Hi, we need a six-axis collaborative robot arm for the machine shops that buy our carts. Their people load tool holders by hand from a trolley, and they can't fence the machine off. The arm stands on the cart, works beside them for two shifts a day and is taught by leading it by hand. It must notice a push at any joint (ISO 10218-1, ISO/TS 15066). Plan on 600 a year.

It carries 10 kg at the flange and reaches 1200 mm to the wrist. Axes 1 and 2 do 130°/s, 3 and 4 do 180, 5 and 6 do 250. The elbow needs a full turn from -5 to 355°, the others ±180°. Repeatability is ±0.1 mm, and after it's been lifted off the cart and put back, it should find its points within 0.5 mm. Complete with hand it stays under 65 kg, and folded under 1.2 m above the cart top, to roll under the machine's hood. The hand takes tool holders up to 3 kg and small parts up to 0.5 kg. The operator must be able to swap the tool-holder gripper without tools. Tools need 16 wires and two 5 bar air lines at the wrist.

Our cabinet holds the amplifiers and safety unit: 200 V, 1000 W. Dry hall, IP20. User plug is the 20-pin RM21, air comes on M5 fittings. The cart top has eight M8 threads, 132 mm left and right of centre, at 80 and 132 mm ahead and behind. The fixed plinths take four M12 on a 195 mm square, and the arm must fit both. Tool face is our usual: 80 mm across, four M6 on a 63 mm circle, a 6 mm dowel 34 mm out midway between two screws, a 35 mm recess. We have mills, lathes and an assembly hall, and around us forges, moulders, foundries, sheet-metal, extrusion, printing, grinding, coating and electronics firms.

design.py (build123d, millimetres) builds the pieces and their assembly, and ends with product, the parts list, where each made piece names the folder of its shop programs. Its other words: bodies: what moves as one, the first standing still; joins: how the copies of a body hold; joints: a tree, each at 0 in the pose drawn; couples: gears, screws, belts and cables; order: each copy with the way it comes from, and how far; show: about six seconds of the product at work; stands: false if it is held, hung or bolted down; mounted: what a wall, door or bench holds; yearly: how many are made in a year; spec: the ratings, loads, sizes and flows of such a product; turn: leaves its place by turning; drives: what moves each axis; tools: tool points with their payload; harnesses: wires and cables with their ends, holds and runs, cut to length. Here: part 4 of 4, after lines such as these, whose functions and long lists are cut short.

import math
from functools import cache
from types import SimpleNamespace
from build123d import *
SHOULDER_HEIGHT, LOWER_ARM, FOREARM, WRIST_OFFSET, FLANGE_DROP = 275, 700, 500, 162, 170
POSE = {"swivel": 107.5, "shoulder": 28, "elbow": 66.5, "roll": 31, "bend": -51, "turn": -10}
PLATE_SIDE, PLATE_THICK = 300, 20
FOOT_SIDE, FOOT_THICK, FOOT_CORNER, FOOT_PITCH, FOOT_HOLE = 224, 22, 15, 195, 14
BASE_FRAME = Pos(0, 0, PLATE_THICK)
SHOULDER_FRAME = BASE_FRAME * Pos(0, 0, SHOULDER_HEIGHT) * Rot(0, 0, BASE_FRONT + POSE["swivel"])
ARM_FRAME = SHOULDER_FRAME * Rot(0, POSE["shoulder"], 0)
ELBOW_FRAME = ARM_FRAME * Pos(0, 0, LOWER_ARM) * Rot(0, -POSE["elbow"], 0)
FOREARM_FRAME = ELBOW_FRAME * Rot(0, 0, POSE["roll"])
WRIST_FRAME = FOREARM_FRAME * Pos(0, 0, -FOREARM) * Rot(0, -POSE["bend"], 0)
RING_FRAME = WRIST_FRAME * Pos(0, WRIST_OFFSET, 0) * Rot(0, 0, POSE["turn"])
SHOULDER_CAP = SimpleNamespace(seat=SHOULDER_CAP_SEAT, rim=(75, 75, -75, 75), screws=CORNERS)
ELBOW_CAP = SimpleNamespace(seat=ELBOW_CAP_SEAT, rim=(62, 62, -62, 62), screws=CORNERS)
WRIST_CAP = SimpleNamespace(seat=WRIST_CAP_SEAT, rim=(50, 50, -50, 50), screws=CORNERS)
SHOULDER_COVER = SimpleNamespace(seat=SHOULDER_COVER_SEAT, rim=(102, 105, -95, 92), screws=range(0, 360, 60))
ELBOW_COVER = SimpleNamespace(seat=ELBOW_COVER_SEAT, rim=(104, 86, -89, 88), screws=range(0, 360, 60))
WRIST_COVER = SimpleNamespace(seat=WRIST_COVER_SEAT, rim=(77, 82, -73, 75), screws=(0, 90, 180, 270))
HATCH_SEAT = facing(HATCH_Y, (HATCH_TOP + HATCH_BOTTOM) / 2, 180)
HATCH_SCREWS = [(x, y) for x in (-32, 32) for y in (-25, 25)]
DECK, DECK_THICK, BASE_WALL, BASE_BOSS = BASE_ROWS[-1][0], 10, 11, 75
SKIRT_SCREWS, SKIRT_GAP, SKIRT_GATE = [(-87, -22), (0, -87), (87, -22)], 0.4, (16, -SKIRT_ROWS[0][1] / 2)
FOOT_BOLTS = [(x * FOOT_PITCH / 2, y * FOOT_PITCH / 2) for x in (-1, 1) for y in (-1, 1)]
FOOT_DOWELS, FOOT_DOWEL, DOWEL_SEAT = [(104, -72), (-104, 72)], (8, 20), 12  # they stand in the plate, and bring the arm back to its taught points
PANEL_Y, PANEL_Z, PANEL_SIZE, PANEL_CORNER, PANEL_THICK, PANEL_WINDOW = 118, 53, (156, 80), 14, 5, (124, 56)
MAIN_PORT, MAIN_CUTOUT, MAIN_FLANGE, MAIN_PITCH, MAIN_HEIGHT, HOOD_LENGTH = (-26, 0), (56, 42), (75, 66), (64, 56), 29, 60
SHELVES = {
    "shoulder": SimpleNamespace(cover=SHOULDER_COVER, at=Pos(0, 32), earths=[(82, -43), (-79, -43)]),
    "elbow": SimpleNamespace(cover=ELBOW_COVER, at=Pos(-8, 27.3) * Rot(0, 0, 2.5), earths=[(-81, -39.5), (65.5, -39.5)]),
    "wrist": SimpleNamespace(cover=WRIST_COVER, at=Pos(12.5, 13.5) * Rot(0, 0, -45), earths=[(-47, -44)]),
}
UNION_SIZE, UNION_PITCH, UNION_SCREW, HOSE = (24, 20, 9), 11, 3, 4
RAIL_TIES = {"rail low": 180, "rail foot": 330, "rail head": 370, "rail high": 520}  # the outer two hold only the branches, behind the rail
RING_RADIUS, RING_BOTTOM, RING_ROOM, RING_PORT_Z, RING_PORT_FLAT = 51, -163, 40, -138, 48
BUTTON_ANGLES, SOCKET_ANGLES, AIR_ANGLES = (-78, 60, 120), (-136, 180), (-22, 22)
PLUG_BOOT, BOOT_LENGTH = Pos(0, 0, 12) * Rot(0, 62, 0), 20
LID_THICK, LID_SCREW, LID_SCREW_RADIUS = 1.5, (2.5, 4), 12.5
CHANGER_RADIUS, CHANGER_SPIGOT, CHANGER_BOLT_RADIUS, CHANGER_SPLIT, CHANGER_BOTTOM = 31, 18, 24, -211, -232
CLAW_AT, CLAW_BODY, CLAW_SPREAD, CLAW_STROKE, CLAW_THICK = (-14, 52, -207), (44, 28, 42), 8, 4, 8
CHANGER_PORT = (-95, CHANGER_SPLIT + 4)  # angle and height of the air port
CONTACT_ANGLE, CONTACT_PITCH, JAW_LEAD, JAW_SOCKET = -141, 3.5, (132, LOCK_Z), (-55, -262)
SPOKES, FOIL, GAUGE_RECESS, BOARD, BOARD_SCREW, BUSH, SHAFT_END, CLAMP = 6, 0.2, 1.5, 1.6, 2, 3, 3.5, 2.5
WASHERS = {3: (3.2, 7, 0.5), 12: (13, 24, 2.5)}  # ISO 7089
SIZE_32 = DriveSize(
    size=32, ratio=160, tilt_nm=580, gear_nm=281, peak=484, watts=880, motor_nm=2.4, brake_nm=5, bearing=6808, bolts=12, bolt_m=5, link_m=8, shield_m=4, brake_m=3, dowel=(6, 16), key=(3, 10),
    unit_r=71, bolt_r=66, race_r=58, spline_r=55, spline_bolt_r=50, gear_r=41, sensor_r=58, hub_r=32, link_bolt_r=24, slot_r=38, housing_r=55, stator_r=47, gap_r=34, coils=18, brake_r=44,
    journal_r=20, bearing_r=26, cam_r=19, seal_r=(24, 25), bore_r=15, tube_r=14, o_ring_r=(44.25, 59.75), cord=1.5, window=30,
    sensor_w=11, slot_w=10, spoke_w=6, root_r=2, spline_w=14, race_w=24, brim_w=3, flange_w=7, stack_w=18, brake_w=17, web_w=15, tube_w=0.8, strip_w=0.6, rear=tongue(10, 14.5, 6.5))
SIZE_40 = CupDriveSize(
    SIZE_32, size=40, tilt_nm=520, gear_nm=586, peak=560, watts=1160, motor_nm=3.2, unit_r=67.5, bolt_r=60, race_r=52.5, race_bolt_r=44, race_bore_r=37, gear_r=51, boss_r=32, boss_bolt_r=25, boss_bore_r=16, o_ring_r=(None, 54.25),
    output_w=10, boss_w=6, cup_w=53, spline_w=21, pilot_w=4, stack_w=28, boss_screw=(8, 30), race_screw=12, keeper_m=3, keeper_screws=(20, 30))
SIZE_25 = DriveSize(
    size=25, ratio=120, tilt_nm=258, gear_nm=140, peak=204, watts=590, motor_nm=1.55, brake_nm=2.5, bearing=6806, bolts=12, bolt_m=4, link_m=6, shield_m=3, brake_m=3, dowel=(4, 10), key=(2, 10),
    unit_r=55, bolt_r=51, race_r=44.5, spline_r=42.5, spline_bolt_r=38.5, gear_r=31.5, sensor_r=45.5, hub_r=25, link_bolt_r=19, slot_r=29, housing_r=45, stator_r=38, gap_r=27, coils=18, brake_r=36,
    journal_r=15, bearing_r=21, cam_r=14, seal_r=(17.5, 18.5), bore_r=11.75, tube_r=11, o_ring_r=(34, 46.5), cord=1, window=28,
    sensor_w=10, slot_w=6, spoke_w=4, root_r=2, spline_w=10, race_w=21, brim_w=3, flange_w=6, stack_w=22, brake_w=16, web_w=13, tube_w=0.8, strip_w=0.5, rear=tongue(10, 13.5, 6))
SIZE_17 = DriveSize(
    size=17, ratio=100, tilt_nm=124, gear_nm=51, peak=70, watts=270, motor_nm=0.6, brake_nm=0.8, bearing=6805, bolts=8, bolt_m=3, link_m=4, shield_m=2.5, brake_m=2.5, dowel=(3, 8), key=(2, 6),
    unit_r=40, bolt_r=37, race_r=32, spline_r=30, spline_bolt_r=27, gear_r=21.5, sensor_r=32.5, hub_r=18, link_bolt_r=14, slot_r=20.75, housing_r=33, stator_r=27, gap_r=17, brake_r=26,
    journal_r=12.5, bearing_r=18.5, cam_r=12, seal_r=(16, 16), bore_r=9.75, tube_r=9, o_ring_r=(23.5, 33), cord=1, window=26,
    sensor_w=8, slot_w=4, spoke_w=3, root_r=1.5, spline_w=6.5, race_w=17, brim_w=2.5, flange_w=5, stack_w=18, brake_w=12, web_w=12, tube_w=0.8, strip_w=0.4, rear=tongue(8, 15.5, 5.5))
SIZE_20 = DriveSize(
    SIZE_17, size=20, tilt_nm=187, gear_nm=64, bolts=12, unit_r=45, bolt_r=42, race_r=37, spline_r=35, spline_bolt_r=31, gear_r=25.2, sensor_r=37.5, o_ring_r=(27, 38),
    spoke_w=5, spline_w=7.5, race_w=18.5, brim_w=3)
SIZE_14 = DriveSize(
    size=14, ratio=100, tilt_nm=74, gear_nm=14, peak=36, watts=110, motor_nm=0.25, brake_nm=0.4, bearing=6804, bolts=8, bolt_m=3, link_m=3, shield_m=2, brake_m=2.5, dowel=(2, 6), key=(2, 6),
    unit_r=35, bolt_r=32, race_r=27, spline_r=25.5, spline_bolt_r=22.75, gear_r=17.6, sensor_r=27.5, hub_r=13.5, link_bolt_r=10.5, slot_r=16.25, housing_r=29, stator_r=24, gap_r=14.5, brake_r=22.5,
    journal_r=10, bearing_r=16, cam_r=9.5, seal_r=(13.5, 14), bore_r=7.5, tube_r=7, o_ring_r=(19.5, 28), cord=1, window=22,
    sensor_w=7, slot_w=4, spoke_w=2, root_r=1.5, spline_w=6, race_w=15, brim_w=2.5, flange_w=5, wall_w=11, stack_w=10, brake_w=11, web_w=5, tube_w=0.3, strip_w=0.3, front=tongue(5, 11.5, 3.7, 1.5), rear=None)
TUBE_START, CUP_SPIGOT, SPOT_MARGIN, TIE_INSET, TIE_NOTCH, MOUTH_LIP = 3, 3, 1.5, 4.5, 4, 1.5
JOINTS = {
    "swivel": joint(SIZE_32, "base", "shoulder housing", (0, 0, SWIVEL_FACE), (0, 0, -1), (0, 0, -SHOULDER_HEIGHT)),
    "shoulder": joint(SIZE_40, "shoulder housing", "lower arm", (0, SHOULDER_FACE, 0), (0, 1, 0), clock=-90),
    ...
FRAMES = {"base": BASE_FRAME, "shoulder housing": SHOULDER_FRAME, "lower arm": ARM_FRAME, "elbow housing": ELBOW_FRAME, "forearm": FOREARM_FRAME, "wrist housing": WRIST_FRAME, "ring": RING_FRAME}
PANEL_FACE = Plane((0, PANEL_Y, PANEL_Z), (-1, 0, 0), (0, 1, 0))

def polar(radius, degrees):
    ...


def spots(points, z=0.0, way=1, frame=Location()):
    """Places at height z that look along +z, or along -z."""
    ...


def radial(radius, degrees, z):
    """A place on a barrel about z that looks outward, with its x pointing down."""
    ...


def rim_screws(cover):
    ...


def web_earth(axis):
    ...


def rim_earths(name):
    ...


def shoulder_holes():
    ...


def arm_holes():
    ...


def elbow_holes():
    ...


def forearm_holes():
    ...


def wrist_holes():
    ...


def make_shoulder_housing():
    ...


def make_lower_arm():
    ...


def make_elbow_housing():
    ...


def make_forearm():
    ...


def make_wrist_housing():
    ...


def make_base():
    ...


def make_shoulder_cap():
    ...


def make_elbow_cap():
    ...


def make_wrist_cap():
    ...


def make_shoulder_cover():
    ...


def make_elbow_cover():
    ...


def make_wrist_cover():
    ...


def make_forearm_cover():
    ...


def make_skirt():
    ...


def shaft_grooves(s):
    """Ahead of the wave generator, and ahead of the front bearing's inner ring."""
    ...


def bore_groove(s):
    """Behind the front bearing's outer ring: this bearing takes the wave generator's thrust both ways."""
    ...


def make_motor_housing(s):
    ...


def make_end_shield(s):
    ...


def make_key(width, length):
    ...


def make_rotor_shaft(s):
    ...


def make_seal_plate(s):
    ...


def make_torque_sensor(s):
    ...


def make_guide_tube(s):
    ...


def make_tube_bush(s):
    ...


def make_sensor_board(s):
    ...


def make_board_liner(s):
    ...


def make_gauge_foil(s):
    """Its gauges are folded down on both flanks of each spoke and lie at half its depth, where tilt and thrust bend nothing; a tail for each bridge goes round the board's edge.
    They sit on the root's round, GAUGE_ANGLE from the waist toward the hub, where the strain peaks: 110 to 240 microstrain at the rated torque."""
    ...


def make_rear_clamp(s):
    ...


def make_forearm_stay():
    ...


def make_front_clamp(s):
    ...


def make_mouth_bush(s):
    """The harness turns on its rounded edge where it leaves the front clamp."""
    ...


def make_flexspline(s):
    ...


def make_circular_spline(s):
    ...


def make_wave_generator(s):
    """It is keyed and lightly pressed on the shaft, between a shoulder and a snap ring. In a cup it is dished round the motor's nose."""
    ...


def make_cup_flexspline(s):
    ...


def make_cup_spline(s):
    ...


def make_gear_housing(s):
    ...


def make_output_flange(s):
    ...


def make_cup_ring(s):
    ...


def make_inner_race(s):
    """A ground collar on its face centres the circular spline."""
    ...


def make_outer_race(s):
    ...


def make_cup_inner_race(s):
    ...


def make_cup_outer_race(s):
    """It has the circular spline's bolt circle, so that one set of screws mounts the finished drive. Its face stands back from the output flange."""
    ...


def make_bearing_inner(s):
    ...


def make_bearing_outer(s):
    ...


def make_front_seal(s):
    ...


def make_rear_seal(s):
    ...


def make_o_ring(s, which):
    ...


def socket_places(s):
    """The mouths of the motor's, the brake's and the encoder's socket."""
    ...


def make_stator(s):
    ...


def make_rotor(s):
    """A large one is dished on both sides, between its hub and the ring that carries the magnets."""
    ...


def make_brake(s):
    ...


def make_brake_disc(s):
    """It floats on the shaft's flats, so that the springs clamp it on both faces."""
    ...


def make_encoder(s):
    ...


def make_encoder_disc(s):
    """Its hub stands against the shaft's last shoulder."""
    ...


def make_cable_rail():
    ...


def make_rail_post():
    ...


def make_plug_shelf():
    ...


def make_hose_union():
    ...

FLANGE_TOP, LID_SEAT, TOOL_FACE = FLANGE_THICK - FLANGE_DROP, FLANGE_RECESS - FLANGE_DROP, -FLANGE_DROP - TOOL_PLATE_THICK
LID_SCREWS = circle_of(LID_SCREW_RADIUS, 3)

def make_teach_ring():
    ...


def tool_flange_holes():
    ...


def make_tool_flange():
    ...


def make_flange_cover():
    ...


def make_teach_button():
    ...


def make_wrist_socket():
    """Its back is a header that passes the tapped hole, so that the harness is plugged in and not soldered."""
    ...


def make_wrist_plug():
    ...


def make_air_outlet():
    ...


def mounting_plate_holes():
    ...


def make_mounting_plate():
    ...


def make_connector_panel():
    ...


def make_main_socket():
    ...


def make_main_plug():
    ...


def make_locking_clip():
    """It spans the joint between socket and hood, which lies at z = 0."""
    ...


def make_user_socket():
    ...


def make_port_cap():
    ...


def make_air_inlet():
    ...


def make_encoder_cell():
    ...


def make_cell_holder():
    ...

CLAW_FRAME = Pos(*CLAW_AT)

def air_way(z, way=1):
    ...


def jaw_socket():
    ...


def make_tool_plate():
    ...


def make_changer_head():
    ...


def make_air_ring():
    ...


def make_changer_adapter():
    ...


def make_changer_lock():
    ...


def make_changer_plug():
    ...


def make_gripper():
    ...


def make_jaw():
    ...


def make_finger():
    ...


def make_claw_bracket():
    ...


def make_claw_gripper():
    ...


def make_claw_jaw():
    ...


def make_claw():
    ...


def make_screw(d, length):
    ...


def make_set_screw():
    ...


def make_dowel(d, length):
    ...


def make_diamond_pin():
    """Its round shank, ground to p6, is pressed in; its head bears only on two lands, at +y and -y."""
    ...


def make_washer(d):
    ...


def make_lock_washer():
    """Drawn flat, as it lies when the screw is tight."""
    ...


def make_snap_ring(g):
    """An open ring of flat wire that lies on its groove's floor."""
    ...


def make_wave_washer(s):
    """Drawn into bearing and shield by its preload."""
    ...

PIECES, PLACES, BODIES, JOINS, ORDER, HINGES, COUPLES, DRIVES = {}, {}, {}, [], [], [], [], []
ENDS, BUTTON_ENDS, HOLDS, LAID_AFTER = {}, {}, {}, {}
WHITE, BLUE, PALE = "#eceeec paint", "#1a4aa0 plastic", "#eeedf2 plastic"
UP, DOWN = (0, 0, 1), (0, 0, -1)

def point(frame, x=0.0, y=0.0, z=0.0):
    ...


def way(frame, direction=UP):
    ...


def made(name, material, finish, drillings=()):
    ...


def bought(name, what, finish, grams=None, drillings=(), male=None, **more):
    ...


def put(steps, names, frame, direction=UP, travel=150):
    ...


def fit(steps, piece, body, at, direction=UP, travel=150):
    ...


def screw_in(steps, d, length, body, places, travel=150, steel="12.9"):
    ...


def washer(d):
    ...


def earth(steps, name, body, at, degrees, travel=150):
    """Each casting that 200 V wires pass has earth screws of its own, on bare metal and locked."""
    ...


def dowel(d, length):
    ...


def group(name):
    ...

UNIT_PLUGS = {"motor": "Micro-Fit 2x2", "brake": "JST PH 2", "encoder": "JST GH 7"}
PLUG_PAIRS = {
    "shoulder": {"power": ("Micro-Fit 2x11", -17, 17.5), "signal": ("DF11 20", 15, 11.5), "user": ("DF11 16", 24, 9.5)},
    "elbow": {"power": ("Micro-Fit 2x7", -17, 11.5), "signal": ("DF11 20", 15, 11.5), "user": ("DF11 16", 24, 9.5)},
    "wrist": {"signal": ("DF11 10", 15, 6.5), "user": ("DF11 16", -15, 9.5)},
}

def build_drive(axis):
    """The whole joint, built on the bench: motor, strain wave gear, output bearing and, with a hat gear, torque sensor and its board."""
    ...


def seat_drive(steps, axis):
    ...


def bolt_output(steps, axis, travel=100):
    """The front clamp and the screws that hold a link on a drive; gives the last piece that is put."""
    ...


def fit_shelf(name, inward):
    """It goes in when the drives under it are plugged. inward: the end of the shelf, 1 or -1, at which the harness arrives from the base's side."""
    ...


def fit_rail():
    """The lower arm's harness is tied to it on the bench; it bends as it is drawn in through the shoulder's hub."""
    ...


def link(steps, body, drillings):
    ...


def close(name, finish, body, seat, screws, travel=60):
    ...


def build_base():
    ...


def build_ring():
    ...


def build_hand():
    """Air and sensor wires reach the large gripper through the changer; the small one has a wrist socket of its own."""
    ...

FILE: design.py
def build_arm():
    BODIES["base"] = []
    for axis in JOINTS:
        build_drive(axis)
    build_base()
    build_ring()
    steps = group("forearm")
    link(steps, "forearm", forearm_holes())
    seat_drive(steps, "roll")
    for name, drillings, axes, lugs in (("shoulder", shoulder_holes(), [], (125, 55)), ("elbow", elbow_holes(), ["elbow"], (55, 135)), ("wrist", wrist_holes(), ["bend", "turn"], (60,))):
        body = f"{name} housing"
        steps = group(body)
        link(steps, body, drillings)
        if name == "elbow":  # the forearm comes first, as the elbow's motor stands over its screws
            put(steps, ["@forearm"], FOREARM_FRAME, DOWN)
            bolt_output(steps, "roll", 220)
        for axis in axes:
            seat_drive(steps, axis)
        for side, seat, degrees in zip(("in", "out"), rim_earths(name), lugs):
            earth(steps, f"{name} earth {side}", body, FRAMES[body] * seat, degrees)

    put(ORDER, ["@base"], BASE_FRAME)
    for degrees in (0, 180):
        close("Skirt", PALE, "base", Pos(0, 0, DECK) * Rot(0, 0, degrees), SKIRT_SCREWS, 120)
    put(ORDER, ["@shoulder housing"], SHOULDER_FRAME)
    LAID_AFTER["Base"] = bolt_output(ORDER, "swivel", 220)
    seat_drive(ORDER, "shoulder")
    link(ORDER, "lower arm", arm_holes())
    ORDER[-1]["from"] = way(ARM_FRAME, (0, -1, 0))
    bolt_output(ORDER, "shoulder")
    earth(ORDER, "lower arm earth", "lower arm", ARM_FRAME * web_earth("shoulder"), 80, 100)
    put(ORDER, ["@elbow housing"], ELBOW_FRAME, (0, 1, 0))
    bolt_output(ORDER, "elbow")
    LAID_AFTER["Lower arm"] = fit_rail()
    earth(ORDER, "forearm earth", "forearm", FOREARM_FRAME * web_earth("bend"), 80, 100)
    put(ORDER, ["@wrist housing"], WRIST_FRAME, (0, 1, 0))
    LAID_AFTER["Forearm"] = bolt_output(ORDER, "bend")
    put(ORDER, ["@ring"], RING_FRAME, DOWN)
    LAID_AFTER["Wrist"] = bolt_output(ORDER, "turn")
    for name, inward in zip(SHELVES, (1, -1, -1)):
        fit_shelf(name, inward)

    fit(ORDER, made("Tool flange", "stainless steel 303", "stainless steel", tool_flange_holes()), "ring", RING_FRAME, DOWN)
    screw_in(ORDER, 3, 10, "ring", [RING_FRAME * at for at in tool_flange_holes()[-1].at])
    fit(ORDER, made("Flange cover", "structural steel S355", "zinc steel"), "ring", spots([(0, 0)], LID_SEAT, -1, RING_FRAME)[0])
    screw_in(ORDER, *LID_SCREW, "ring", spots(LID_SCREWS, LID_SEAT - LID_THICK, -1, RING_FRAME))
    for name, finish, body, cover in (
            ("Shoulder cover", BLUE, "shoulder housing", SHOULDER_COVER), ("Shoulder cap", BLUE, "lower arm", SHOULDER_CAP), ("Elbow cap", BLUE, "lower arm", ELBOW_CAP),
            ("Elbow cover", PALE, "elbow housing", ELBOW_COVER), ("Wrist cap", BLUE, "forearm", WRIST_CAP), ("Wrist cover", BLUE, "wrist housing", WRIST_COVER)):
        close(name, finish, body, cover.seat.location, rim_screws(cover))
    close("Forearm cover", PALE, "forearm", HATCH_SEAT.location, HATCH_SCREWS, 40)
    steps = group("plate")
    plate = fit(steps, made("Mounting plate", "aluminium 6061-T6", "aluminium", mounting_plate_holes()), "base", Location())
    diamond = bought("Diamond pin", "diamond locating pin {} x {}, hardened and ground".format(*FOOT_DOWEL), "steel")
    in_line = Rot(0, 0, math.degrees(math.atan2(*FOOT_DOWELS[1][::-1])))  # its lands lie across the line of the two pins
    for pin, at in zip((dowel(*FOOT_DOWEL), diamond), spots(FOOT_DOWELS, PLATE_THICK - DOWEL_SEAT)):
        JOINS.append([fit(steps, pin, "base", at * in_line), plate, "press"])
    put(ORDER, ["@plate"], Location(), DOWN)
    for at in spots(FOOT_BOLTS, FOOT_THICK, 1, BASE_FRAME):
        fit(ORDER, washer(12), "base", at)
        screw_in(ORDER, 12, 40, "base", [at * Pos(0, 0, WASHERS[12][2])])
        ORDER[-2:] = [{"put": step["put"], "path": [[0, 0, 60], [2 * at.position.X, 2 * at.position.Y, 0]]} for step in ORDER[-2:]]
    hood = BASE_FRAME * PANEL_FACE.location * Pos(*MAIN_PORT, PANEL_THICK + MAIN_HEIGHT)
    plug = fit(ORDER, bought("Main plug", "heavy-duty hood with 42-pin insert and gland", "#8d9091 paint", 240), "base", hood)
    for degrees in (0, 180):
        clip = fit(ORDER, bought("Locking clip", "locking clip for a heavy-duty connector", "stainless steel", 12), "base", hood * Rot(0, 0, degrees), (0, 1, 0), 10)
        JOINS.append([clip, plug, "clamp"])
    build_hand()


build_arm()

# ---- Wiring. Servo amplifiers, brake outputs, safety unit and stop circuit are in the controller, behind the main socket.
# The harness is in four lengths, which part at the shelves; their housings go on after threading, and come off with an extraction tool.
# Motors: three phases of 200 V each; 4 A on axis 1, 5.3 A on 2, 2.8 A on 3, 1.3 A on 4 and 5, 0.8 A on 6, up to three times that for seconds.
# Earth: AWG16 from the main socket's leading contact, from screw to screw and through no plug pair; each motor is earthed on its own casting.
# Brakes: 24 V, 0.7 A on axes 1 and 2, 0.3 to 0.5 A beyond, one output each; a stop takes the power away, and the springs close them.
# Encoders: 5 V 0.4 A, of which the wrist has a feed of its own, and one screened pair, terminated in the last encoder; 3.6 V from the cell in the base keeps their counts.
# Torque sensors: two channels, each with a screened quad of its own for 5 V 0.12 A and RS-485, terminated on the last board; the teach buttons are read by the last sensor board.
# The screens are earthed at the controller alone.
# User: eight wires of 0.2 mm2, eight of 0.3 mm2 and two 4 mm hoses, from the panel to the teach ring.
MOTOR_WIRE = {40: ("AWG18", 5.3), 32: ("AWG20", 4), 25: ("AWG22", 2.8), 20: ("AWG24", 1.3), 17: ("AWG24", 1.3), 14: ("AWG24", 0.8)}
BRAKE_AMPS, ENCODER_AMPS, SENSOR_AMPS, AXES = {32: 0.7, 25: 0.5, 17: 0.3, 14: 0.3}, 0.065, 0.12, list(JOINTS)
SCREEN_PINS, SENSOR_PINS = (40, 41), ((1, 2, 3, 4, 5), (10, 9, 8, 7, 6))
COLOURS = ("white", "brown", "green", "yellow", "grey", "pink", "blue", "red")
SECTIONS = {
    "Base": ("swivel rear", "shoulder in"),
    "Lower arm": ("shoulder out", "shoulder rear", *RAIL_TIES, "elbow rear", "elbow in"),
    "Forearm": ("elbow out", "roll rear", "bend rear", "wrist in"),
    "Wrist": ("wrist out", "turn front"),
}
MOTOR_EARTHS = dict(zip(AXES, ("base earth", "shoulder earth out", "elbow earth in", "forearm earth", "wrist earth in", "wrist earth in")))
EARTH_LINKS = [("base earth", "shoulder earth in"), ("shoulder earth out", "lower arm earth"), ("lower arm earth", "elbow earth in"), ("elbow earth out", "forearm earth"), ("forearm earth", "wrist earth in")]
SHOULDER_SEAT, ELBOW_SEAT, WRIST_SEAT = (FRAMES[f"{name} housing"] * shelf.cover.seat.location for name, shelf in SHELVES.items())


def run(start, length, finish, frame=None, *points):
    return {"via": [start, length, *(point(frame, *p) for p in points), finish]}


def tied(stretch):
    return {**stretch, "cover": "ties"}


def bore(axis):
    """Points along a drive's guide tube, from its rear to beyond the link's web."""
    j = JOINTS[axis]
    return [point(FRAMES[j.host] * j.in_host, z=z) for z in (j.size.z_rear - BUSH, j.size.z_rear / 2, -j.size.web_w)]


def twisting(axis, hold, length, finish, frame, *points):
    """From a tie behind a drive, through its tube, to the next tie well beyond. It is tied with the axis at the middle of its range."""
    return {"via": [hold, length, *bore(axis), *(point(frame, *p) for p in points), finish]}


def branches(axis, lengths, over=12):
    """From the tie behind a drive, back to its motor, brake and encoder."""
    j = JOINTS[axis]
    at, tie = FRAMES[j.host] * j.in_host, j.size.rear.height - TIE_INSET
    places = [(socket.position.X / 2, socket.position.Y / 2, j.size.z_rear + tie + over) for socket in socket_places(j.size)]
    return [run(f"{axis} rear", length, f"{axis} {unit}", at, p) for unit, length, p in zip(UNIT_PLUGS, lengths, places)]


def fans(name):
    """From both ties of a shelf to the plug pairs and the union between them."""
    lengths = {"power": 45, "signal": 46, "user": 50, "air 1": 33, "air 2": 33}
    return [run(f"{name} {side}", lengths[kind], f"{name} {kind} {side}") for side in ("in", "out") for kind in (*PLUG_PAIRS[name], "air 1", "air 2")]


# Across a joint the wires, cables and hoses lie loose and greased, with no jacket, braid or tie, so that each twists by itself and over the whole free length.
# That is 400 to 559 long, or 450 to 320 degrees a metre; the thickest member, a 4 mm hose, is given 450, and a screened cable 750.
# The branches to the panel are long enough to swing it aside and change the cell.
RUNS = [
    run("swivel rear", 185, "main", BASE_FRAME, (4, 25, 14), (22, 72, 42)),
    run("swivel rear", 180, "user", BASE_FRAME, (-6, 25, 16), (-26, 75, 34)),
    run("swivel rear", 185, "air in 1", BASE_FRAME, (-22, 12, 20), (-52, 60, 40)),
    run("swivel rear", 185, "air in 2", BASE_FRAME, (-18, 18, 14), (-50, 65, 28)),
    run("swivel rear", 125, "battery", BASE_FRAME, (-10, 25, 30), (-20, 66, 50)),
    run("swivel rear", 150, "base earth", BASE_FRAME, (30, 12, 25), (68, 38, 65)),
    *branches("swivel", (75, 70, 72)),
    twisting("swivel", "swivel rear", 420, "shoulder in", SHOULDER_SEAT, (2, 31, -52), (15, 16, -20), (22, -12, 10), (42, -28, 32), (68, -8, 28), (70, 20, 14)),
    run("shoulder in", 135, "swivel sensor", SHOULDER_SEAT, (62, 36, -4), (60, 42, -36), (55, 38, -70)),
    run("shoulder in", 90, "shoulder earth in", SHOULDER_SEAT, (66, 20, 2), (70, -10, 2)),
    *fans("shoulder"),
    run("shoulder out", 92, "shoulder earth out", SHOULDER_SEAT, (-66, 20, 6), (-68, -10, 2)),
    run("shoulder out", 130, "shoulder rear", SHOULDER_SEAT, (-64, 30, -10), (-48, 26, -29), (-22, 20, -22), (-5, 10, -16)),
    *branches("shoulder", (80, 72, 84), 18),
    twisting("shoulder", "shoulder rear", 559, "rail foot", ARM_FRAME, (0, -216, 6), (0, -226, 30), (0, -224, 70), (0, -218, 180)),
    tied(run("rail foot", 225, "rail low", ARM_FRAME, (7, -208, 348), (22, -204, 358), (33, -196, 342), (28, -192, 300), (8, -194, 230))),
    tied(run("rail low", 262, "shoulder sensor", ARM_FRAME, (18, -200, 120), (36, -216, 50), (50, -214, 12))),

    run("rail low", 198, "lower arm earth", ARM_FRAME, (-18, -200, 120), (-34, -206, 55)),
    run("rail foot", 40, "rail head"),
    tied(run("rail head", 160, "rail high", ARM_FRAME, (15, -204, 415), (13, -194, 465))),
    tied(run("rail high", 222, "elbow sensor", ARM_FRAME, (18, -194, 580), (32, -194, LOWER_ARM - 50), (39, -184, LOWER_ARM - 12))),
    twisting("elbow", "elbow rear", 519, "rail head", ARM_FRAME, (0, -184, LOWER_ARM), (0, -206, LOWER_ARM - 10), (0, -216, LOWER_ARM - 35), (0, -217, LOWER_ARM - 180)),
    *branches("elbow", (65, 60, 62)),
    run("elbow rear", 140, "elbow in", ELBOW_SEAT, (-8, -2, -32), (-32, 16, -30), (-58, 24, -28), (-72, 27, -10)),
    run("elbow in", 82, "elbow earth in", ELBOW_SEAT, (-72, 14, 6), (-70, -10, 2)),
    *fans("elbow"),
    run("elbow out", 80, "elbow earth out", ELBOW_SEAT, (54, 18, 2), (52, -12, 2)),
    run("elbow out", 135, "roll sensor", ELBOW_SEAT, (52, 30, -4), (46, 34, -40), (32, 46, -76)),
    twisting("roll", "roll rear", 410, "elbow out", ELBOW_SEAT, (0, 36, -68), (5, 17, -38), (9, -10, -6), (24, -28, 24), (52, -14, 28), (58, 14, 15)),
    *(run("roll rear", length, f"roll {unit}", FOREARM_FRAME, (x, y, -225)) for unit, (length, x, y) in zip(UNIT_PLUGS, ((88, 20, 0), (88, -6, -19), (112, -6, 19)))),
    tied(run("roll rear", 272, "bend sensor", FOREARM_FRAME, (12, -6, -380), (22, -12, 45 - FOREARM), (27, -10, 12 - FOREARM))),
    run("roll rear", 242, "forearm earth", FOREARM_FRAME, (-12, -6, -380), (-24, -4, 50 - FOREARM)),
    twisting("bend", "bend rear", 403, "roll rear", FOREARM_FRAME, (0, -4, -2 - FOREARM), (0, -20, 4 - FOREARM), (0, -25, 22 - FOREARM), (0, -21, 60 - FOREARM), (0, -10, -390)),
    *branches("bend", (55, 52, 62)),
    run("bend rear", 70, "turn motor", WRIST_FRAME, (4, 170, 0)),
    run("bend rear", 55, "turn brake", WRIST_FRAME, (-14, 158, -4)),
    run("bend rear", 85, "turn encoder", WRIST_FRAME, (3, 166, 6), (16, 164, 20), (19, 153, 6)),
    run("bend rear", 90, "wrist earth in", WRIST_SEAT, (-20, -2, -32), (-34, -14, -8)),
    run("bend rear", 140, "wrist in", WRIST_SEAT, (-12, 4, -42), (-30, 8, -22), (-44, 19, 0), (-49, 32, 8), (-43, 46, 8), (-31, 50, 7)),
    *fans("wrist"),
    {"via": ["turn front", 400, *bore("turn")[::-1], *(point(WRIST_SEAT, *p) for p in ((3, -3, -20), (-3, -24, 32), (-2, -32, 72), (24, -24, 88), (48, -24, 60), (55, -28, 22))), "wrist out"]},
    *(run("turn front", 45, f"tool {k}", RING_FRAME, (*polar(13, a), FLANGE_TOP + 8)) for k, a in enumerate(SOCKET_ANGLES, 1)),
    *(run("turn front", 62, f"air out {k}", RING_FRAME, (*polar(17, a), FLANGE_TOP + 2)) for k, a in enumerate(AIR_ANGLES, 1)),
    run("turn front", 60, "turn sensor", RING_FRAME, (11, 0, FLANGE_TOP + 1)),
]
SECTION_OF = {name: k for k, holds in enumerate(SECTIONS.values()) for stretch in RUNS if stretch["via"][0] in holds for name in (stretch["via"][0], stretch["via"][-1])}
WIRES, CABLES, TAKEN = [[] for _ in SECTIONS], [[] for _ in SECTIONS], {}


def free_pins(plug, count=1):
    TAKEN[plug] = TAKEN.get(plug, 0) + count
    return plug, range(TAKEN[plug] - count + 1, TAKEN[plug] + 1)


def legs(start, finish, kind):
    """Conductors from one (end, pins) to another, parted at each shelf on the way: section, from, to."""
    stops = [start]
    for shelf in list(SHELVES)[SECTION_OF[start[0]]:SECTION_OF[finish[0]]]:
        pair, pins = free_pins(f"{shelf} {kind}", len(start[1]))
        stops += [(f"{pair} in", pins), (f"{pair} out", pins)]
    return [(SECTION_OF[a[0]], a, b) for a, b in zip(stops[::2], [*stops[1::2], finish])]


def wire(net, start, finish, kind, size, amps):
    for section, (a, (a_pin,)), (b, (b_pin,)) in legs(start, finish, kind):
        WIRES[section].append([net, f"{a}.{a_pin}", f"{b}.{b_pin}", size, round(amps, 3)])


def hops(source, unit, pins, axes=AXES):
    """A daisy chain: from, to, and the share of the current."""
    stops = [source, *((f"{axis} {unit}", pins) for axis in axes)]
    return [(a, b, 1 - k / len(axes)) for k, (a, b) in enumerate(zip(stops, stops[1:]))]


def screened_chain(kind, d, unit, pins, cores, screen_pin):
    """cores: net, colour and amps of each; the screen's drain wire comes last."""
    source = "main", [*free_pins("main", len(cores))[1], screen_pin]
    for start, finish, share in hops(source, unit, pins):
        for section, (a, a_pins), (b, b_pins) in legs(start, finish, "signal"):
            rows = [[net, str(i), str(k), colour, round(amps * share, 3)] for (net, colour, amps), i, k in zip([*cores, ("SCREEN", "grey", 0)], a_pins, b_pins)]
            CABLES[section].append({"kind": kind, "d": d, "from": a, "to": b, "cores": rows})


def wire_arm():
    for k, colour in enumerate(("red", "blue"), 1):
        for section, (a, _), (b, _) in legs((f"air in {k}", []), (f"air out {k}", []), f"air {k}"):
            CABLES[section].append({"kind": f"{colour} PU air hose", "d": HOSE, "from": a, "to": b})
    for number, (axis, j) in enumerate(JOINTS.items(), 1):
        gauge, amps = MOTOR_WIRE[j.size.size]
        for pin, (phase, colour) in enumerate(zip("UVW", ("red", "white", "blue")), 1):
            wire(f"{phase}{number}", free_pins("main"), (f"{axis} motor", [pin]), "power", f"{gauge} PTFE torsion {colour}", amps)
        wire("PE", (MOTOR_EARTHS[axis], [1]), (f"{axis} motor", [4]), None, f"{gauge} PTFE torsion green-yellow", 0)
        wire(f"BRAKE{number}", free_pins("main"), (f"{axis} brake", [1]), "power", "AWG26 PTFE torsion yellow", BRAKE_AMPS[j.size.like.size])
    for start, finish in [(("main", ["PE"]), ("base earth", [1])), *(((a, [1]), (b, [1])) for a, b in EARTH_LINKS)]:
        wire("PE", start, finish, None, "AWG16 PTFE torsion green-yellow", 0)
    singles = [("BRAKE_0V", free_pins("main"), "brake", 2, axes, "AWG26 PTFE torsion black", sum(BRAKE_AMPS[JOINTS[axis].size.like.size] for axis in axes)) for axes in (AXES[:1], AXES[1:2], AXES[2:])]
    feeds = [(pin, net, colour, free_pins("main")) for pin, net, colour in ((1, "ENC_5V", "red"), (2, "ENC_0V", "black"))]
    singles += [(net, source, "encoder", pin, axes, f"AWG28 PTFE torsion {colour}", ENCODER_AMPS * len(axes)) for axes in (AXES[:4], AXES[4:]) for pin, net, colour, source in feeds]
    singles += [(net, ("battery", [k]), "encoder", 4 + k, AXES, f"AWG28 PTFE torsion {colour}", 0) for k, net, colour in ((1, "BAT+", "orange"), (2, "BAT-", "brown"))]
    for net, source, unit, pin, axes, size, amps in singles:
        for start, finish, share in hops(source, unit, [pin], axes):
            wire(net, start, finish, "power" if unit == "brake" else "signal", size, amps * share)
    screened_chain("2x0.08 screened FEP torsion cable", 2, "encoder", (3, 4, 7), [("ENC_D+", "blue", 0.01), ("ENC_D-", "white", 0.01)], SCREEN_PINS[0])
    for channel, pins in zip("AB", SENSOR_PINS):
        cores = [(f"+5V_{channel}", "red", SENSOR_AMPS), ("GND", "black", SENSOR_AMPS), (f"D+_{channel}", "green", 0.01), (f"D-_{channel}", "yellow", 0.01)]
        screened_chain("4x0.08 screened FEP torsion cable", 2.4, "sensor", pins, cores, SCREEN_PINS[1])
    for k in range(16):
        wire(f"USER{k + 1}", free_pins("user"), free_pins(f"tool {1 + k // 8}"), "user", f"{0.3 if k < 8 else 0.2} mm2 PTFE torsion {COLOURS[k % 8]}", 0.5)
    for (name, pairs), before in zip(PLUG_PAIRS.items(), SECTIONS):
        for kind in pairs:
            ENDS[f"{name} {kind} out"]["mates"] = f"{before}.{name} {kind} in"
    for side in ("in", "out"):
        ENDS[f"shoulder power {side}"]["amps"] = 5.5  # contacts for AWG18, all ways loaded


def harness(section, name):
    ends, holds = ({key: value for key, value in places.items() if SECTION_OF[key] == section} for places in (ENDS, HOLDS))
    return {"name": name, "after": LAID_AFTER[name], "ends": ends, "holds": holds, "runs": [r for r in RUNS if r["via"][0] in holds], "wires": WIRES[section], "cables": CABLES[section]}


wire_arm()
BUTTON_RUNS = [run("buttons", length, f"button {k}", RING_FRAME, (*polar(22, (180 + a % 360) / 2), RING_PORT_Z - 10)) for k, (a, length) in enumerate(zip(BUTTON_ANGLES, (70, 75, 55)), 1)]
BUTTON_WIRES = [[net, f"buttons.{2 * k + pin - 2}", f"button {k}.{pin}", f"AWG28 {colour}", 0] for k in (1, 2, 3) for pin, net, colour in ((1, f"KEY{k}_A", "white"), (2, "GND", "black"))]
HARNESSES = [*(harness(*section) for section in enumerate(SECTIONS)), {"name": "Buttons", "after": LAID_AFTER["Wrist"], "ends": BUTTON_ENDS, "runs": BUTTON_RUNS, "wires": BUTTON_WIRES}]


def end(on, by, at, z, **more):
    return {"on": on, "by": by, "at": point(at, z=z), "out": way(at), **more}


def lead(name, kind, d, length, start, finish, frame, *points):
    cable = {"kind": kind, "d": d, "from": "start", "to": name}
    return {"name": name, "ends": {"start": start, name: finish}, "runs": [run("start", length, name, frame, *points)], "cables": [cable]}


HARNESSES += [
    lead("Gripper lead", "4x0.25 grey sensor cable", 4.5, 200, end("Wrist socket-1", "M12 8", PLACES["Wrist plug"][0] * PLUG_BOOT, BOOT_LENGTH, drawn="Wrist plug-1"),
         end("Changer head-1", "M8 4", PLACES["Changer plug"][0], 28, drawn="Changer plug-1"), RING_FRAME, (-82, -58, -190), (-112, -54, -236), (-78, -46, -222)),
    lead("Jaw sensors", "4x0.14 black sensor cable", 3.5, 150, end("Changer adapter-1", "lead", RING_FRAME * radial(CHANGER_RADIUS, *JAW_LEAD), 0),
         end("Gripper-1", "M8 4", RING_FRAME * jaw_socket(), 4), RING_FRAME, (-38, 52, -221), (-46, 88, -228), (-54, 96, -254)),
    lead("Claw lead", "8x0.14 black sensor cable", 5, 212, end("Claw gripper-1", "lead", RING_FRAME * CLAW_FRAME * Pos(12, CLAW_BODY[1] / 2, 0) * Rot(-90, 0, 0), 0),
         end("Wrist socket-2", "M12 8", PLACES["Wrist plug"][1] * PLUG_BOOT, BOOT_LENGTH, drawn="Wrist plug-2"), RING_FRAME, (-24, 98, -207), (-62, 93, -200), (-86, 62, -191), (-87, 22, -182)),
    lead("Changer air", "black PU air hose", HOSE, 175, end("Air outlet-1", "fitting", PLACES["Air outlet"][0], 20),
         end("Changer head-1", "fitting", RING_FRAME * radial(CHANGER_RADIUS, *CHANGER_PORT), 0), RING_FRAME, (76, -38, -158), (44, -60, -186), (8, -62, -204)),
    lead("Robot cable", "black hybrid robot cable", 20, 186, end("Main socket-1", "heavy-duty 42", PLACES["Main plug"][0], HOOD_LENGTH, drawn="Main plug-1"),
         {"by": "open", "at": [-MAIN_PORT[0], 380, 12], "out": [0, -1, 0.3]}, BASE_FRAME),
]


AIR_ENDS = [point(RING_FRAME * air_way(CHANGER_BOTTOM)[0], z=-6), point(PLACES["Air outlet"][1], z=17)]  # in the gripper's port, and at the spare outlet


def copies(name, piece):
    return [at * piece for at in PLACES[name]]


if __name__ == "__main__":
    assembly = Compound(children=[
        *copies("Forearm stay", make_forearm_stay()),  # Forearm stay
        *copies("Connector panel", make_connector_panel()),  # Connector panel
        *copies("Main socket", make_main_socket()),  # Main socket
        *copies("User socket", make_user_socket()),  # User socket
        *copies("Port cap", make_port_cap()),  # Port cap
        *copies("Air inlet", make_air_inlet()),  # Air inlet
        *copies("Base", make_base()),  # Base
        *copies("Cell holder", make_cell_holder()),  # Cell holder
        *copies("Encoder cell", make_encoder_cell()),  # Encoder cell
        *copies("Teach ring", make_teach_ring()),  # Teach ring
        *copies("Teach button", make_teach_button()),  # Teach button
        *copies("Air outlet", make_air_outlet()),  # Air outlet
        *copies("Wrist socket", make_wrist_socket()),  # Wrist socket
        *copies("Shoulder housing", make_shoulder_housing()),  # Shoulder housing
        *copies("Elbow housing", make_elbow_housing()),  # Elbow housing
        *copies("Wrist housing", make_wrist_housing()),  # Wrist housing
        *copies("Forearm", make_forearm()),  # Forearm
        *copies("Skirt", make_skirt()),  # Skirt
        *copies("Lower arm", make_lower_arm()),  # Lower arm
        *copies("Rail post", make_rail_post()),  # Rail post
        *copies("Cable rail", make_cable_rail()),  # Cable rail
        *copies("Plug shelf", make_plug_shelf()),  # Plug shelf
        *copies("Hose union", make_hose_union()),  # Hose union
        *copies("Tool flange", make_tool_flange()),  # Tool flange
        *copies("Flange cover", make_flange_cover()),  # Flange cover
        *copies("Shoulder cover", make_shoulder_cover()),  # Shoulder cover
        *copies("Shoulder cap", make_shoulder_cap()),  # Shoulder cap
        *copies("Elbow cap", make_elbow_cap()),  # Elbow cap
        *copies("Elbow cover", make_elbow_cover()),  # Elbow cover
        *copies("Wrist cap", make_wrist_cap()),  # Wrist cap
        *copies("Wrist cover", make_wrist_cover()),  # Wrist cover
        *copies("Forearm cover", make_forearm_cover()),  # Forearm cover
        *copies("Mounting plate", make_mounting_plate()),  # Mounting plate
        *copies("Main plug", make_main_plug()),  # Main plug
        *copies("Locking clip", make_locking_clip()),  # Locking clip
        *copies("Gripper", make_gripper()),  # Gripper
        *copies("Jaw", make_jaw()),  # Jaw
        *copies("Finger", make_finger()),  # Finger
        *copies("Changer adapter", make_changer_adapter()),  # Changer adapter
        *copies("Air O ring", make_air_ring()),  # Air O ring
        *copies("Claw gripper", make_claw_gripper()),  # Claw gripper
        *copies("Claw jaw", make_claw_jaw()),  # Claw jaw
        *copies("Claw", make_claw()),  # Claw
        *copies("Claw bracket", make_claw_bracket()),  # Claw bracket
        *copies("Tool plate", make_tool_plate()),  # Tool plate
        *copies("Changer head", make_changer_head()),  # Changer head
        *copies("Changer lock", make_changer_lock()),  # Changer lock
        *copies("Changer plug", make_changer_plug()),  # Changer plug
        *copies("Wrist plug", make_wrist_plug()),  # Wrist plug
        *copies("Rotor shaft 40", make_rotor_shaft(SIZE_40)),  # Rotor shaft 40
        *copies("Rotor 40", make_rotor(SIZE_40)),  # Rotor 40
        *copies("Motor housing 40", make_motor_housing(SIZE_40)),  # Motor housing 40
        *copies("Stator 40", make_stator(SIZE_40)),  # Stator 40
        *copies("Wave generator 40", make_wave_generator(SIZE_40)),  # Wave generator 40
        *copies("Rear O ring 40", make_o_ring(SIZE_40, 1)),  # Rear O ring 40
        *copies("Circular spline 40", make_cup_spline(SIZE_40)),  # Circular spline 40
        *copies("Gear housing 40", make_gear_housing(SIZE_40)),  # Gear housing 40
        *copies("Output flange 40", make_output_flange(SIZE_40)),  # Output flange 40
        *copies("Output bearing outer ring 40", make_cup_outer_race(SIZE_40)),  # Output bearing outer ring 40
        *copies("Output bearing inner ring 40", make_cup_inner_race(SIZE_40)),  # Output bearing inner ring 40
        *copies("Flexspline 40", make_cup_flexspline(SIZE_40)),  # Flexspline 40
        *copies("Cup ring 40", make_cup_ring(SIZE_40)),  # Cup ring 40
        *copies("Guide tube 40", make_guide_tube(SIZE_40)),  # Guide tube 40
        *copies("Rotor shaft 32", make_rotor_shaft(SIZE_32)),  # Rotor shaft 32
        *copies("Rotor 32", make_rotor(SIZE_32)),  # Rotor 32
        *copies("Motor housing 32", make_motor_housing(SIZE_32)),  # Motor housing 32
        *copies("Bearing outer ring 32", make_bearing_outer(SIZE_32)),  # Bearing outer ring 32
        *copies("Bearing inner ring 32", make_bearing_inner(SIZE_32)),  # Bearing inner ring 32
        *copies("Bore snap ring 32", make_snap_ring(bore_groove(SIZE_32))),  # Bore snap ring 32
        *copies("Stator 32", make_stator(SIZE_32)),  # Stator 32
        *copies("Journal snap ring 32", make_snap_ring(shaft_grooves(SIZE_32)[1])),  # Journal snap ring 32
        *copies("Rear seal 32", make_rear_seal(SIZE_32)),  # Rear seal 32
        *copies("Wave washer 32", make_wave_washer(SIZE_32)),  # Wave washer 32
        *copies("End shield 32", make_end_shield(SIZE_32)),  # End shield 32
        *copies("Brake 32", make_brake(SIZE_32)),  # Brake 32
        *copies("Brake disc 32", make_brake_disc(SIZE_32)),  # Brake disc 32
        *copies("Encoder 32", make_encoder(SIZE_32)),  # Encoder 32
        *copies("Encoder disc 32", make_encoder_disc(SIZE_32)),  # Encoder disc 32
        *copies("Tube bush 32", make_tube_bush(SIZE_32)),  # Tube bush 32
        *copies("Rear clamp 32", make_rear_clamp(SIZE_32)),  # Rear clamp 32
        *copies("Wave generator 32", make_wave_generator(SIZE_32)),  # Wave generator 32
        *copies("Cam snap ring 32", make_snap_ring(shaft_grooves(SIZE_32)[0])),  # Cam snap ring 32
        *copies("Rear O ring 32", make_o_ring(SIZE_32, 1)),  # Rear O ring 32
        *copies("Flexspline 32", make_flexspline(SIZE_32)),  # Flexspline 32
        *copies("Output bearing outer ring 32", make_outer_race(SIZE_32)),  # Output bearing outer ring 32
        *copies("Output bearing inner ring 32", make_inner_race(SIZE_32)),  # Output bearing inner ring 32
        *copies("Circular spline 32", make_circular_spline(SIZE_32)),  # Circular spline 32
        *copies("Front O ring 32", make_o_ring(SIZE_32, 0)),  # Front O ring 32
        *copies("Seal plate 32", make_seal_plate(SIZE_32)),  # Seal plate 32
        *copies("Front seal 32", make_front_seal(SIZE_32)),  # Front seal 32
        *copies("Torque sensor 32", make_torque_sensor(SIZE_32)),  # Torque sensor 32
        *copies("Guide tube 32", make_guide_tube(SIZE_32)),  # Guide tube 32
        *copies("Gauge foil 32", make_gauge_foil(SIZE_32)),  # Gauge foil 32
        *copies("Board liner 32", make_board_liner(SIZE_32)),  # Board liner 32
        *copies("Sensor board 32", make_sensor_board(SIZE_32)),  # Sensor board 32
        *copies("Front clamp 32", make_front_clamp(SIZE_32)),  # Front clamp 32
        *copies("Mouth bush 32", make_mouth_bush(SIZE_32)),  # Mouth bush 32
        *copies("Rotor shaft 25", make_rotor_shaft(SIZE_25)),  # Rotor shaft 25
        *copies("Rotor 25", make_rotor(SIZE_25)),  # Rotor 25
        *copies("Motor housing 25", make_motor_housing(SIZE_25)),  # Motor housing 25
        *copies("Bearing outer ring 25", make_bearing_outer(SIZE_25)),  # Bearing outer ring 25
        *copies("Bearing inner ring 25", make_bearing_inner(SIZE_25)),  # Bearing inner ring 25
        *copies("Bore snap ring 25", make_snap_ring(bore_groove(SIZE_25))),  # Bore snap ring 25
        *copies("Stator 25", make_stator(SIZE_25)),  # Stator 25
        *copies("Journal snap ring 25", make_snap_ring(shaft_grooves(SIZE_25)[1])),  # Journal snap ring 25
        *copies("Rear seal 25", make_rear_seal(SIZE_25)),  # Rear seal 25
        *copies("Wave washer 25", make_wave_washer(SIZE_25)),  # Wave washer 25
        *copies("End shield 25", make_end_shield(SIZE_25)),  # End shield 25
        *copies("Brake 25", make_brake(SIZE_25)),  # Brake 25
        *copies("Brake disc 25", make_brake_disc(SIZE_25)),  # Brake disc 25
        *copies("Encoder 25", make_encoder(SIZE_25)),  # Encoder 25
        *copies("Encoder disc 25", make_encoder_disc(SIZE_25)),  # Encoder disc 25
        *copies("Tube bush 25", make_tube_bush(SIZE_25)),  # Tube bush 25
        *copies("Rear clamp 25", make_rear_clamp(SIZE_25)),  # Rear clamp 25
        *copies("Wave generator 25", make_wave_generator(SIZE_25)),  # Wave generator 25
        *copies("Cam snap ring 25", make_snap_ring(shaft_grooves(SIZE_25)[0])),  # Cam snap ring 25
        *copies("Rear O ring 25", make_o_ring(SIZE_25, 1)),  # Rear O ring 25
        *copies("Flexspline 25", make_flexspline(SIZE_25)),  # Flexspline 25
        *copies("Output bearing outer ring 25", make_outer_race(SIZE_25)),  # Output bearing outer ring 25
        *copies("Output bearing inner ring 25", make_inner_race(SIZE_25)),  # Output bearing inner ring 25
        *copies("Circular spline 25", make_circular_spline(SIZE_25)),  # Circular spline 25
        *copies("Front O ring 25", make_o_ring(SIZE_25, 0)),  # Front O ring 25
        *copies("Seal plate 25", make_seal_plate(SIZE_25)),  # Seal plate 25
        *copies("Front seal 25", make_front_seal(SIZE_25)),  # Front seal 25
        *copies("Torque sensor 25", make_torque_sensor(SIZE_25)),  # Torque sensor 25
        *copies("Guide tube 25", make_guide_tube(SIZE_25)),  # Guide tube 25
        *copies("Gauge foil 25", make_gauge_foil(SIZE_25)),  # Gauge foil 25
        *copies("Board liner 25", make_board_liner(SIZE_25)),  # Board liner 25
        *copies("Sensor board 25", make_sensor_board(SIZE_25)),  # Sensor board 25
        *copies("Front clamp 25", make_front_clamp(SIZE_25)),  # Front clamp 25
        *copies("Mouth bush 25", make_mouth_bush(SIZE_25)),  # Mouth bush 25
        *copies("Rotor shaft 20", make_rotor_shaft(SIZE_20)),  # Rotor shaft 20
        *copies("Motor housing 20", make_motor_housing(SIZE_20)),  # Motor housing 20
        *copies("Wave generator 20", make_wave_generator(SIZE_20)),  # Wave generator 20
        *copies("Rear O ring 20", make_o_ring(SIZE_20, 1)),  # Rear O ring 20
        *copies("Flexspline 20", make_flexspline(SIZE_20)),  # Flexspline 20
        *copies("Output bearing outer ring 20", make_outer_race(SIZE_20)),  # Output bearing outer ring 20
        *copies("Output bearing inner ring 20", make_inner_race(SIZE_20)),  # Output bearing inner ring 20
        *copies("Circular spline 20", make_circular_spline(SIZE_20)),  # Circular spline 20
        *copies("Front O ring 20", make_o_ring(SIZE_20, 0)),  # Front O ring 20
        *copies("Seal plate 20", make_seal_plate(SIZE_20)),  # Seal plate 20
        *copies("Torque sensor 20", make_torque_sensor(SIZE_20)),  # Torque sensor 20
        *copies("Guide tube 20", make_guide_tube(SIZE_20)),  # Guide tube 20
        *copies("Gauge foil 20", make_gauge_foil(SIZE_20)),  # Gauge foil 20
        *copies("Rotor shaft 17", make_rotor_shaft(SIZE_17)),  # Rotor shaft 17
        *copies("Rotor 17", make_rotor(SIZE_17)),  # Rotor 17
        *copies("Motor housing 17", make_motor_housing(SIZE_17)),  # Motor housing 17
        *copies("Bearing outer ring 17", make_bearing_outer(SIZE_17)),  # Bearing outer ring 17
        *copies("Bearing inner ring 17", make_bearing_inner(SIZE_17)),  # Bearing inner ring 17
        *copies("Bore snap ring 17", make_snap_ring(bore_groove(SIZE_17))),  # Bore snap ring 17
        *copies("Stator 17", make_stator(SIZE_17)),  # Stator 17
        *copies("Journal snap ring 17", make_snap_ring(shaft_grooves(SIZE_17)[1])),  # Journal snap ring 17
        *copies("Rear seal 17", make_rear_seal(SIZE_17)),  # Rear seal 17
        *copies("Wave washer 17", make_wave_washer(SIZE_17)),  # Wave washer 17
        *copies("End shield 17", make_end_shield(SIZE_17)),  # End shield 17
        *copies("Brake 17", make_brake(SIZE_17)),  # Brake 17
        *copies("Brake disc 17", make_brake_disc(SIZE_17)),  # Brake disc 17
        *copies("Encoder 17", make_encoder(SIZE_17)),  # Encoder 17
        *copies("Encoder disc 17", make_encoder_disc(SIZE_17)),  # Encoder disc 17
        *copies("Tube bush 17", make_tube_bush(SIZE_17)),  # Tube bush 17
        *copies("Wave generator 17", make_wave_generator(SIZE_17)),  # Wave generator 17
        *copies("Cam snap ring 17", make_snap_ring(shaft_grooves(SIZE_17)[0])),  # Cam snap ring 17
        *copies("Rear O ring 17", make_o_ring(SIZE_17, 1)),  # Rear O ring 17
        *copies("Flexspline 17", make_flexspline(SIZE_17)),  # Flexspline 17
        *copies("Output bearing outer ring 17", make_outer_race(SIZE_17)),  # Output bearing outer ring 17
        *copies("Output bearing inner ring 17", make_inner_race(SIZE_17)),  # Output bearing inner ring 17
        *copies("Circular spline 17", make_circular_spline(SIZE_17)),  # Circular spline 17
        *copies("Front O ring 17", make_o_ring(SIZE_17, 0)),  # Front O ring 17
        *copies("Seal plate 17", make_seal_plate(SIZE_17)),  # Seal plate 17
        *copies("Front seal 17", make_front_seal(SIZE_17)),  # Front seal 17
        *copies("Torque sensor 17", make_torque_sensor(SIZE_17)),  # Torque sensor 17
        *copies("Guide tube 17", make_guide_tube(SIZE_17)),  # Guide tube 17
        *copies("Gauge foil 17", make_gauge_foil(SIZE_17)),  # Gauge foil 17
        *copies("Board liner 17", make_board_liner(SIZE_17)),  # Board liner 17
        *copies("Sensor board 17", make_sensor_board(SIZE_17)),  # Sensor board 17
        *copies("Rear clamp 17", make_rear_clamp(SIZE_17)),  # Rear clamp 17
        *copies("Front clamp 17", make_front_clamp(SIZE_17)),  # Front clamp 17
        *copies("Mouth bush 17", make_mouth_bush(SIZE_17)),  # Mouth bush 17
        *copies("Rotor shaft 14", make_rotor_shaft(SIZE_14)),  # Rotor shaft 14
        *copies("Rotor 14", make_rotor(SIZE_14)),  # Rotor 14
        *copies("Motor housing 14", make_motor_housing(SIZE_14)),  # Motor housing 14
        *copies("Bearing outer ring 14", make_bearing_outer(SIZE_14)),  # Bearing outer ring 14
        *copies("Bearing inner ring 14", make_bearing_inner(SIZE_14)),  # Bearing inner ring 14
        *copies("Bore snap ring 14", make_snap_ring(bore_groove(SIZE_14))),  # Bore snap ring 14

        *copies("Stator 14", make_stator(SIZE_14)),  # Stator 14
        *copies("Journal snap ring 14", make_snap_ring(shaft_grooves(SIZE_14)[1])),  # Journal snap ring 14
        *copies("Rear seal 14", make_rear_seal(SIZE_14)),  # Rear seal 14
        *copies("Wave washer 14", make_wave_washer(SIZE_14)),  # Wave washer 14
        *copies("End shield 14", make_end_shield(SIZE_14)),  # End shield 14
        *copies("Brake 14", make_brake(SIZE_14)),  # Brake 14
        *copies("Brake disc 14", make_brake_disc(SIZE_14)),  # Brake disc 14
        *copies("Encoder 14", make_encoder(SIZE_14)),  # Encoder 14
        *copies("Encoder disc 14", make_encoder_disc(SIZE_14)),  # Encoder disc 14
        *copies("Tube bush 14", make_tube_bush(SIZE_14)),  # Tube bush 14
        *copies("Rear clamp 14", make_rear_clamp(SIZE_14)),  # Rear clamp 14
        *copies("Wave generator 14", make_wave_generator(SIZE_14)),  # Wave generator 14
        *copies("Cam snap ring 14", make_snap_ring(shaft_grooves(SIZE_14)[0])),  # Cam snap ring 14
        *copies("Rear O ring 14", make_o_ring(SIZE_14, 1)),  # Rear O ring 14
        *copies("Flexspline 14", make_flexspline(SIZE_14)),  # Flexspline 14
        *copies("Output bearing outer ring 14", make_outer_race(SIZE_14)),  # Output bearing outer ring 14
        *copies("Output bearing inner ring 14", make_inner_race(SIZE_14)),  # Output bearing inner ring 14
        *copies("Circular spline 14", make_circular_spline(SIZE_14)),  # Circular spline 14
        *copies("Front O ring 14", make_o_ring(SIZE_14, 0)),  # Front O ring 14
        *copies("Seal plate 14", make_seal_plate(SIZE_14)),  # Seal plate 14
        *copies("Front seal 14", make_front_seal(SIZE_14)),  # Front seal 14
        *copies("Torque sensor 14", make_torque_sensor(SIZE_14)),  # Torque sensor 14
        *copies("Guide tube 14", make_guide_tube(SIZE_14)),  # Guide tube 14
        *copies("Gauge foil 14", make_gauge_foil(SIZE_14)),  # Gauge foil 14
        *copies("Board liner 14", make_board_liner(SIZE_14)),  # Board liner 14
        *copies("Sensor board 14", make_sensor_board(SIZE_14)),  # Sensor board 14
        *copies("Front clamp 14", make_front_clamp(SIZE_14)),  # Front clamp 14
        *copies("Screw M4x12", make_screw(4, 12)),  # Screw M4x12
        *copies("Set screw", make_set_screw()),  # Set screw
        *copies("Screw M3x35", make_screw(3, 35)),  # Screw M3x35
        *copies("Key 3x10", make_key(3, 10)),  # Key 3x10
        *copies("Dowel 3x12", make_dowel(3, 12)),  # Dowel 3x12
        *copies("Screw M2.5x30", make_screw(2.5, 30)),  # Screw M2.5x30
        *copies("Dowel 6x16", make_dowel(6, 16)),  # Dowel 6x16
        *copies("Screw M5x35", make_screw(5, 35)),  # Screw M5x35
        *copies("Screw M2x5", make_screw(2, 5)),  # Screw M2x5
        *copies("Screw M8x30", make_screw(8, 30)),  # Screw M8x30
        *copies("Screw M5x12", make_screw(5, 12)),  # Screw M5x12
        *copies("Screw M3x12", make_screw(3, 12)),  # Screw M3x12
        *copies("Key 2x10", make_key(2, 10)),  # Key 2x10
        *copies("Screw M2.5x25", make_screw(2.5, 25)),  # Screw M2.5x25
        *copies("Dowel 4x10", make_dowel(4, 10)),  # Dowel 4x10
        *copies("Screw M4x30", make_screw(4, 30)),  # Screw M4x30
        *copies("Screw M2.5x4", make_screw(*LID_SCREW)),  # Screw M2.5x4
        *copies("Screw M2.5x10", make_screw(2.5, 10)),  # Screw M2.5x10
        *copies("Key 2x6", make_key(2, 6)),  # Key 2x6
        *copies("Screw M2.5x20", make_screw(2.5, 20)),  # Screw M2.5x20
        *copies("Dowel 3x8", make_dowel(3, 8)),  # Dowel 3x8
        *copies("Screw M3x20", make_screw(3, 20)),  # Screw M3x20
        *copies("Screw M3x25", make_screw(3, 25)),  # Screw M3x25
        *copies("Screw M2x10", make_screw(2, 10)),  # Screw M2x10
        *copies("Screw M2.5x16", make_screw(2.5, 16)),  # Screw M2.5x16
        *copies("Dowel 2x6", make_dowel(2, 6)),  # Dowel 2x6
        *copies("Screw M4x10 stainless", make_screw(4, 10)),  # Screw M4x10 stainless
        *copies("Screw M4x6", make_screw(4, 6)),  # Screw M4x6
        *copies("Lock washer", make_lock_washer()),  # Lock washer
        *copies("Screw M5x45", make_screw(5, 45)),  # Screw M5x45
        *copies("Screw M4x12 stainless", make_screw(4, 12)),  # Screw M4x12 stainless
        *copies("Screw M4x40", make_screw(4, 40)),  # Screw M4x40
        *copies("Screw M3x30", make_screw(3, 30)),  # Screw M3x30
        *copies("Screw M5x80", make_screw(5, 80)),  # Screw M5x80
        *copies("Screw M6x25", make_screw(6, 25)),  # Screw M6x25
        *copies("Screw M4x20", make_screw(4, 20)),  # Screw M4x20
        *copies("Screw M4x8 stainless", make_screw(4, 8)),  # Screw M4x8 stainless
        *copies("Washer M3", make_washer(3)),  # Washer M3
        *copies("Screw M3x10", make_screw(3, 10)),  # Screw M3x10
        *copies("Washer M12", make_washer(12)),  # Washer M12
        *copies("Screw M12x40", make_screw(12, 40)),  # Screw M12x40
        *copies("Screw M4x16", make_screw(4, 16)),  # Screw M4x16
        *copies("Dowel 6x12", make_dowel(6, 12)),  # Dowel 6x12
        *copies("Dowel 8x20", make_dowel(*FOOT_DOWEL)),  # Dowel 8x20
        *copies("Diamond pin", make_diamond_pin()),  # Diamond pin
        *copies("Screw M6x12", make_screw(6, 12)),  # Screw M6x12
    ])

product = {
    "name": "Six-axis collaborative robot arm, 10 kg, 1200 mm",
    "yearly": 600,
    "pieces": PIECES,
    "bodies": BODIES,
    "joins": JOINS,
    "joints": HINGES,
    "couples": COUPLES,
    "drives": DRIVES,
    "tools": [{"on": "Tool flange-1", "at": point(RING_FRAME, z=-FLANGE_DROP), "payload_kg": 10}],
    "harnesses": HARNESSES,
    "order": ORDER,
    "show": [
        {"move": {"swivel": -25, "shoulder": 22, "elbow": 22, "roll": -POSE["roll"], "bend": 12.5}, "seconds": 1.2},
        {"move": {"left jaw": 22, "right jaw": 22}, "seconds": 0.5},
        {"move": {"shoulder": -10, "elbow": 25, "bend": -22.5, "turn": 20}, "seconds": 0.9},
        {"move": {"swivel": -130, "shoulder": 5, "elbow": 45, "roll": 59, "bend": 95, "turn": -165}, "seconds": 1.8},
        {"move": {"left jaw": 0, "right jaw": 0, "upper claw": CLAW_STROKE, "lower claw": CLAW_STROKE}, "seconds": 0.5},
        {"move": {**dict.fromkeys(POSE, 0), "upper claw": 0, "lower claw": 0}, "seconds": 1.6},
    ],
    "stands": False,
    "mounted": ["Mounting plate-1"],
    "spec": {
        "grams": 54500, "volts": 200, "watts": 1000, "ip": 20, "mates": [["Tool flange-1", "PCD 63"], ["Base-1", "holes 195"]],
        "flows": [{"of": "air", "bar": 5, "in": point(inlet, z=4), "out": outlet, "bore": 2} for inlet, outlet in zip(PLACES["Air inlet"], AIR_ENDS)],
    },
}
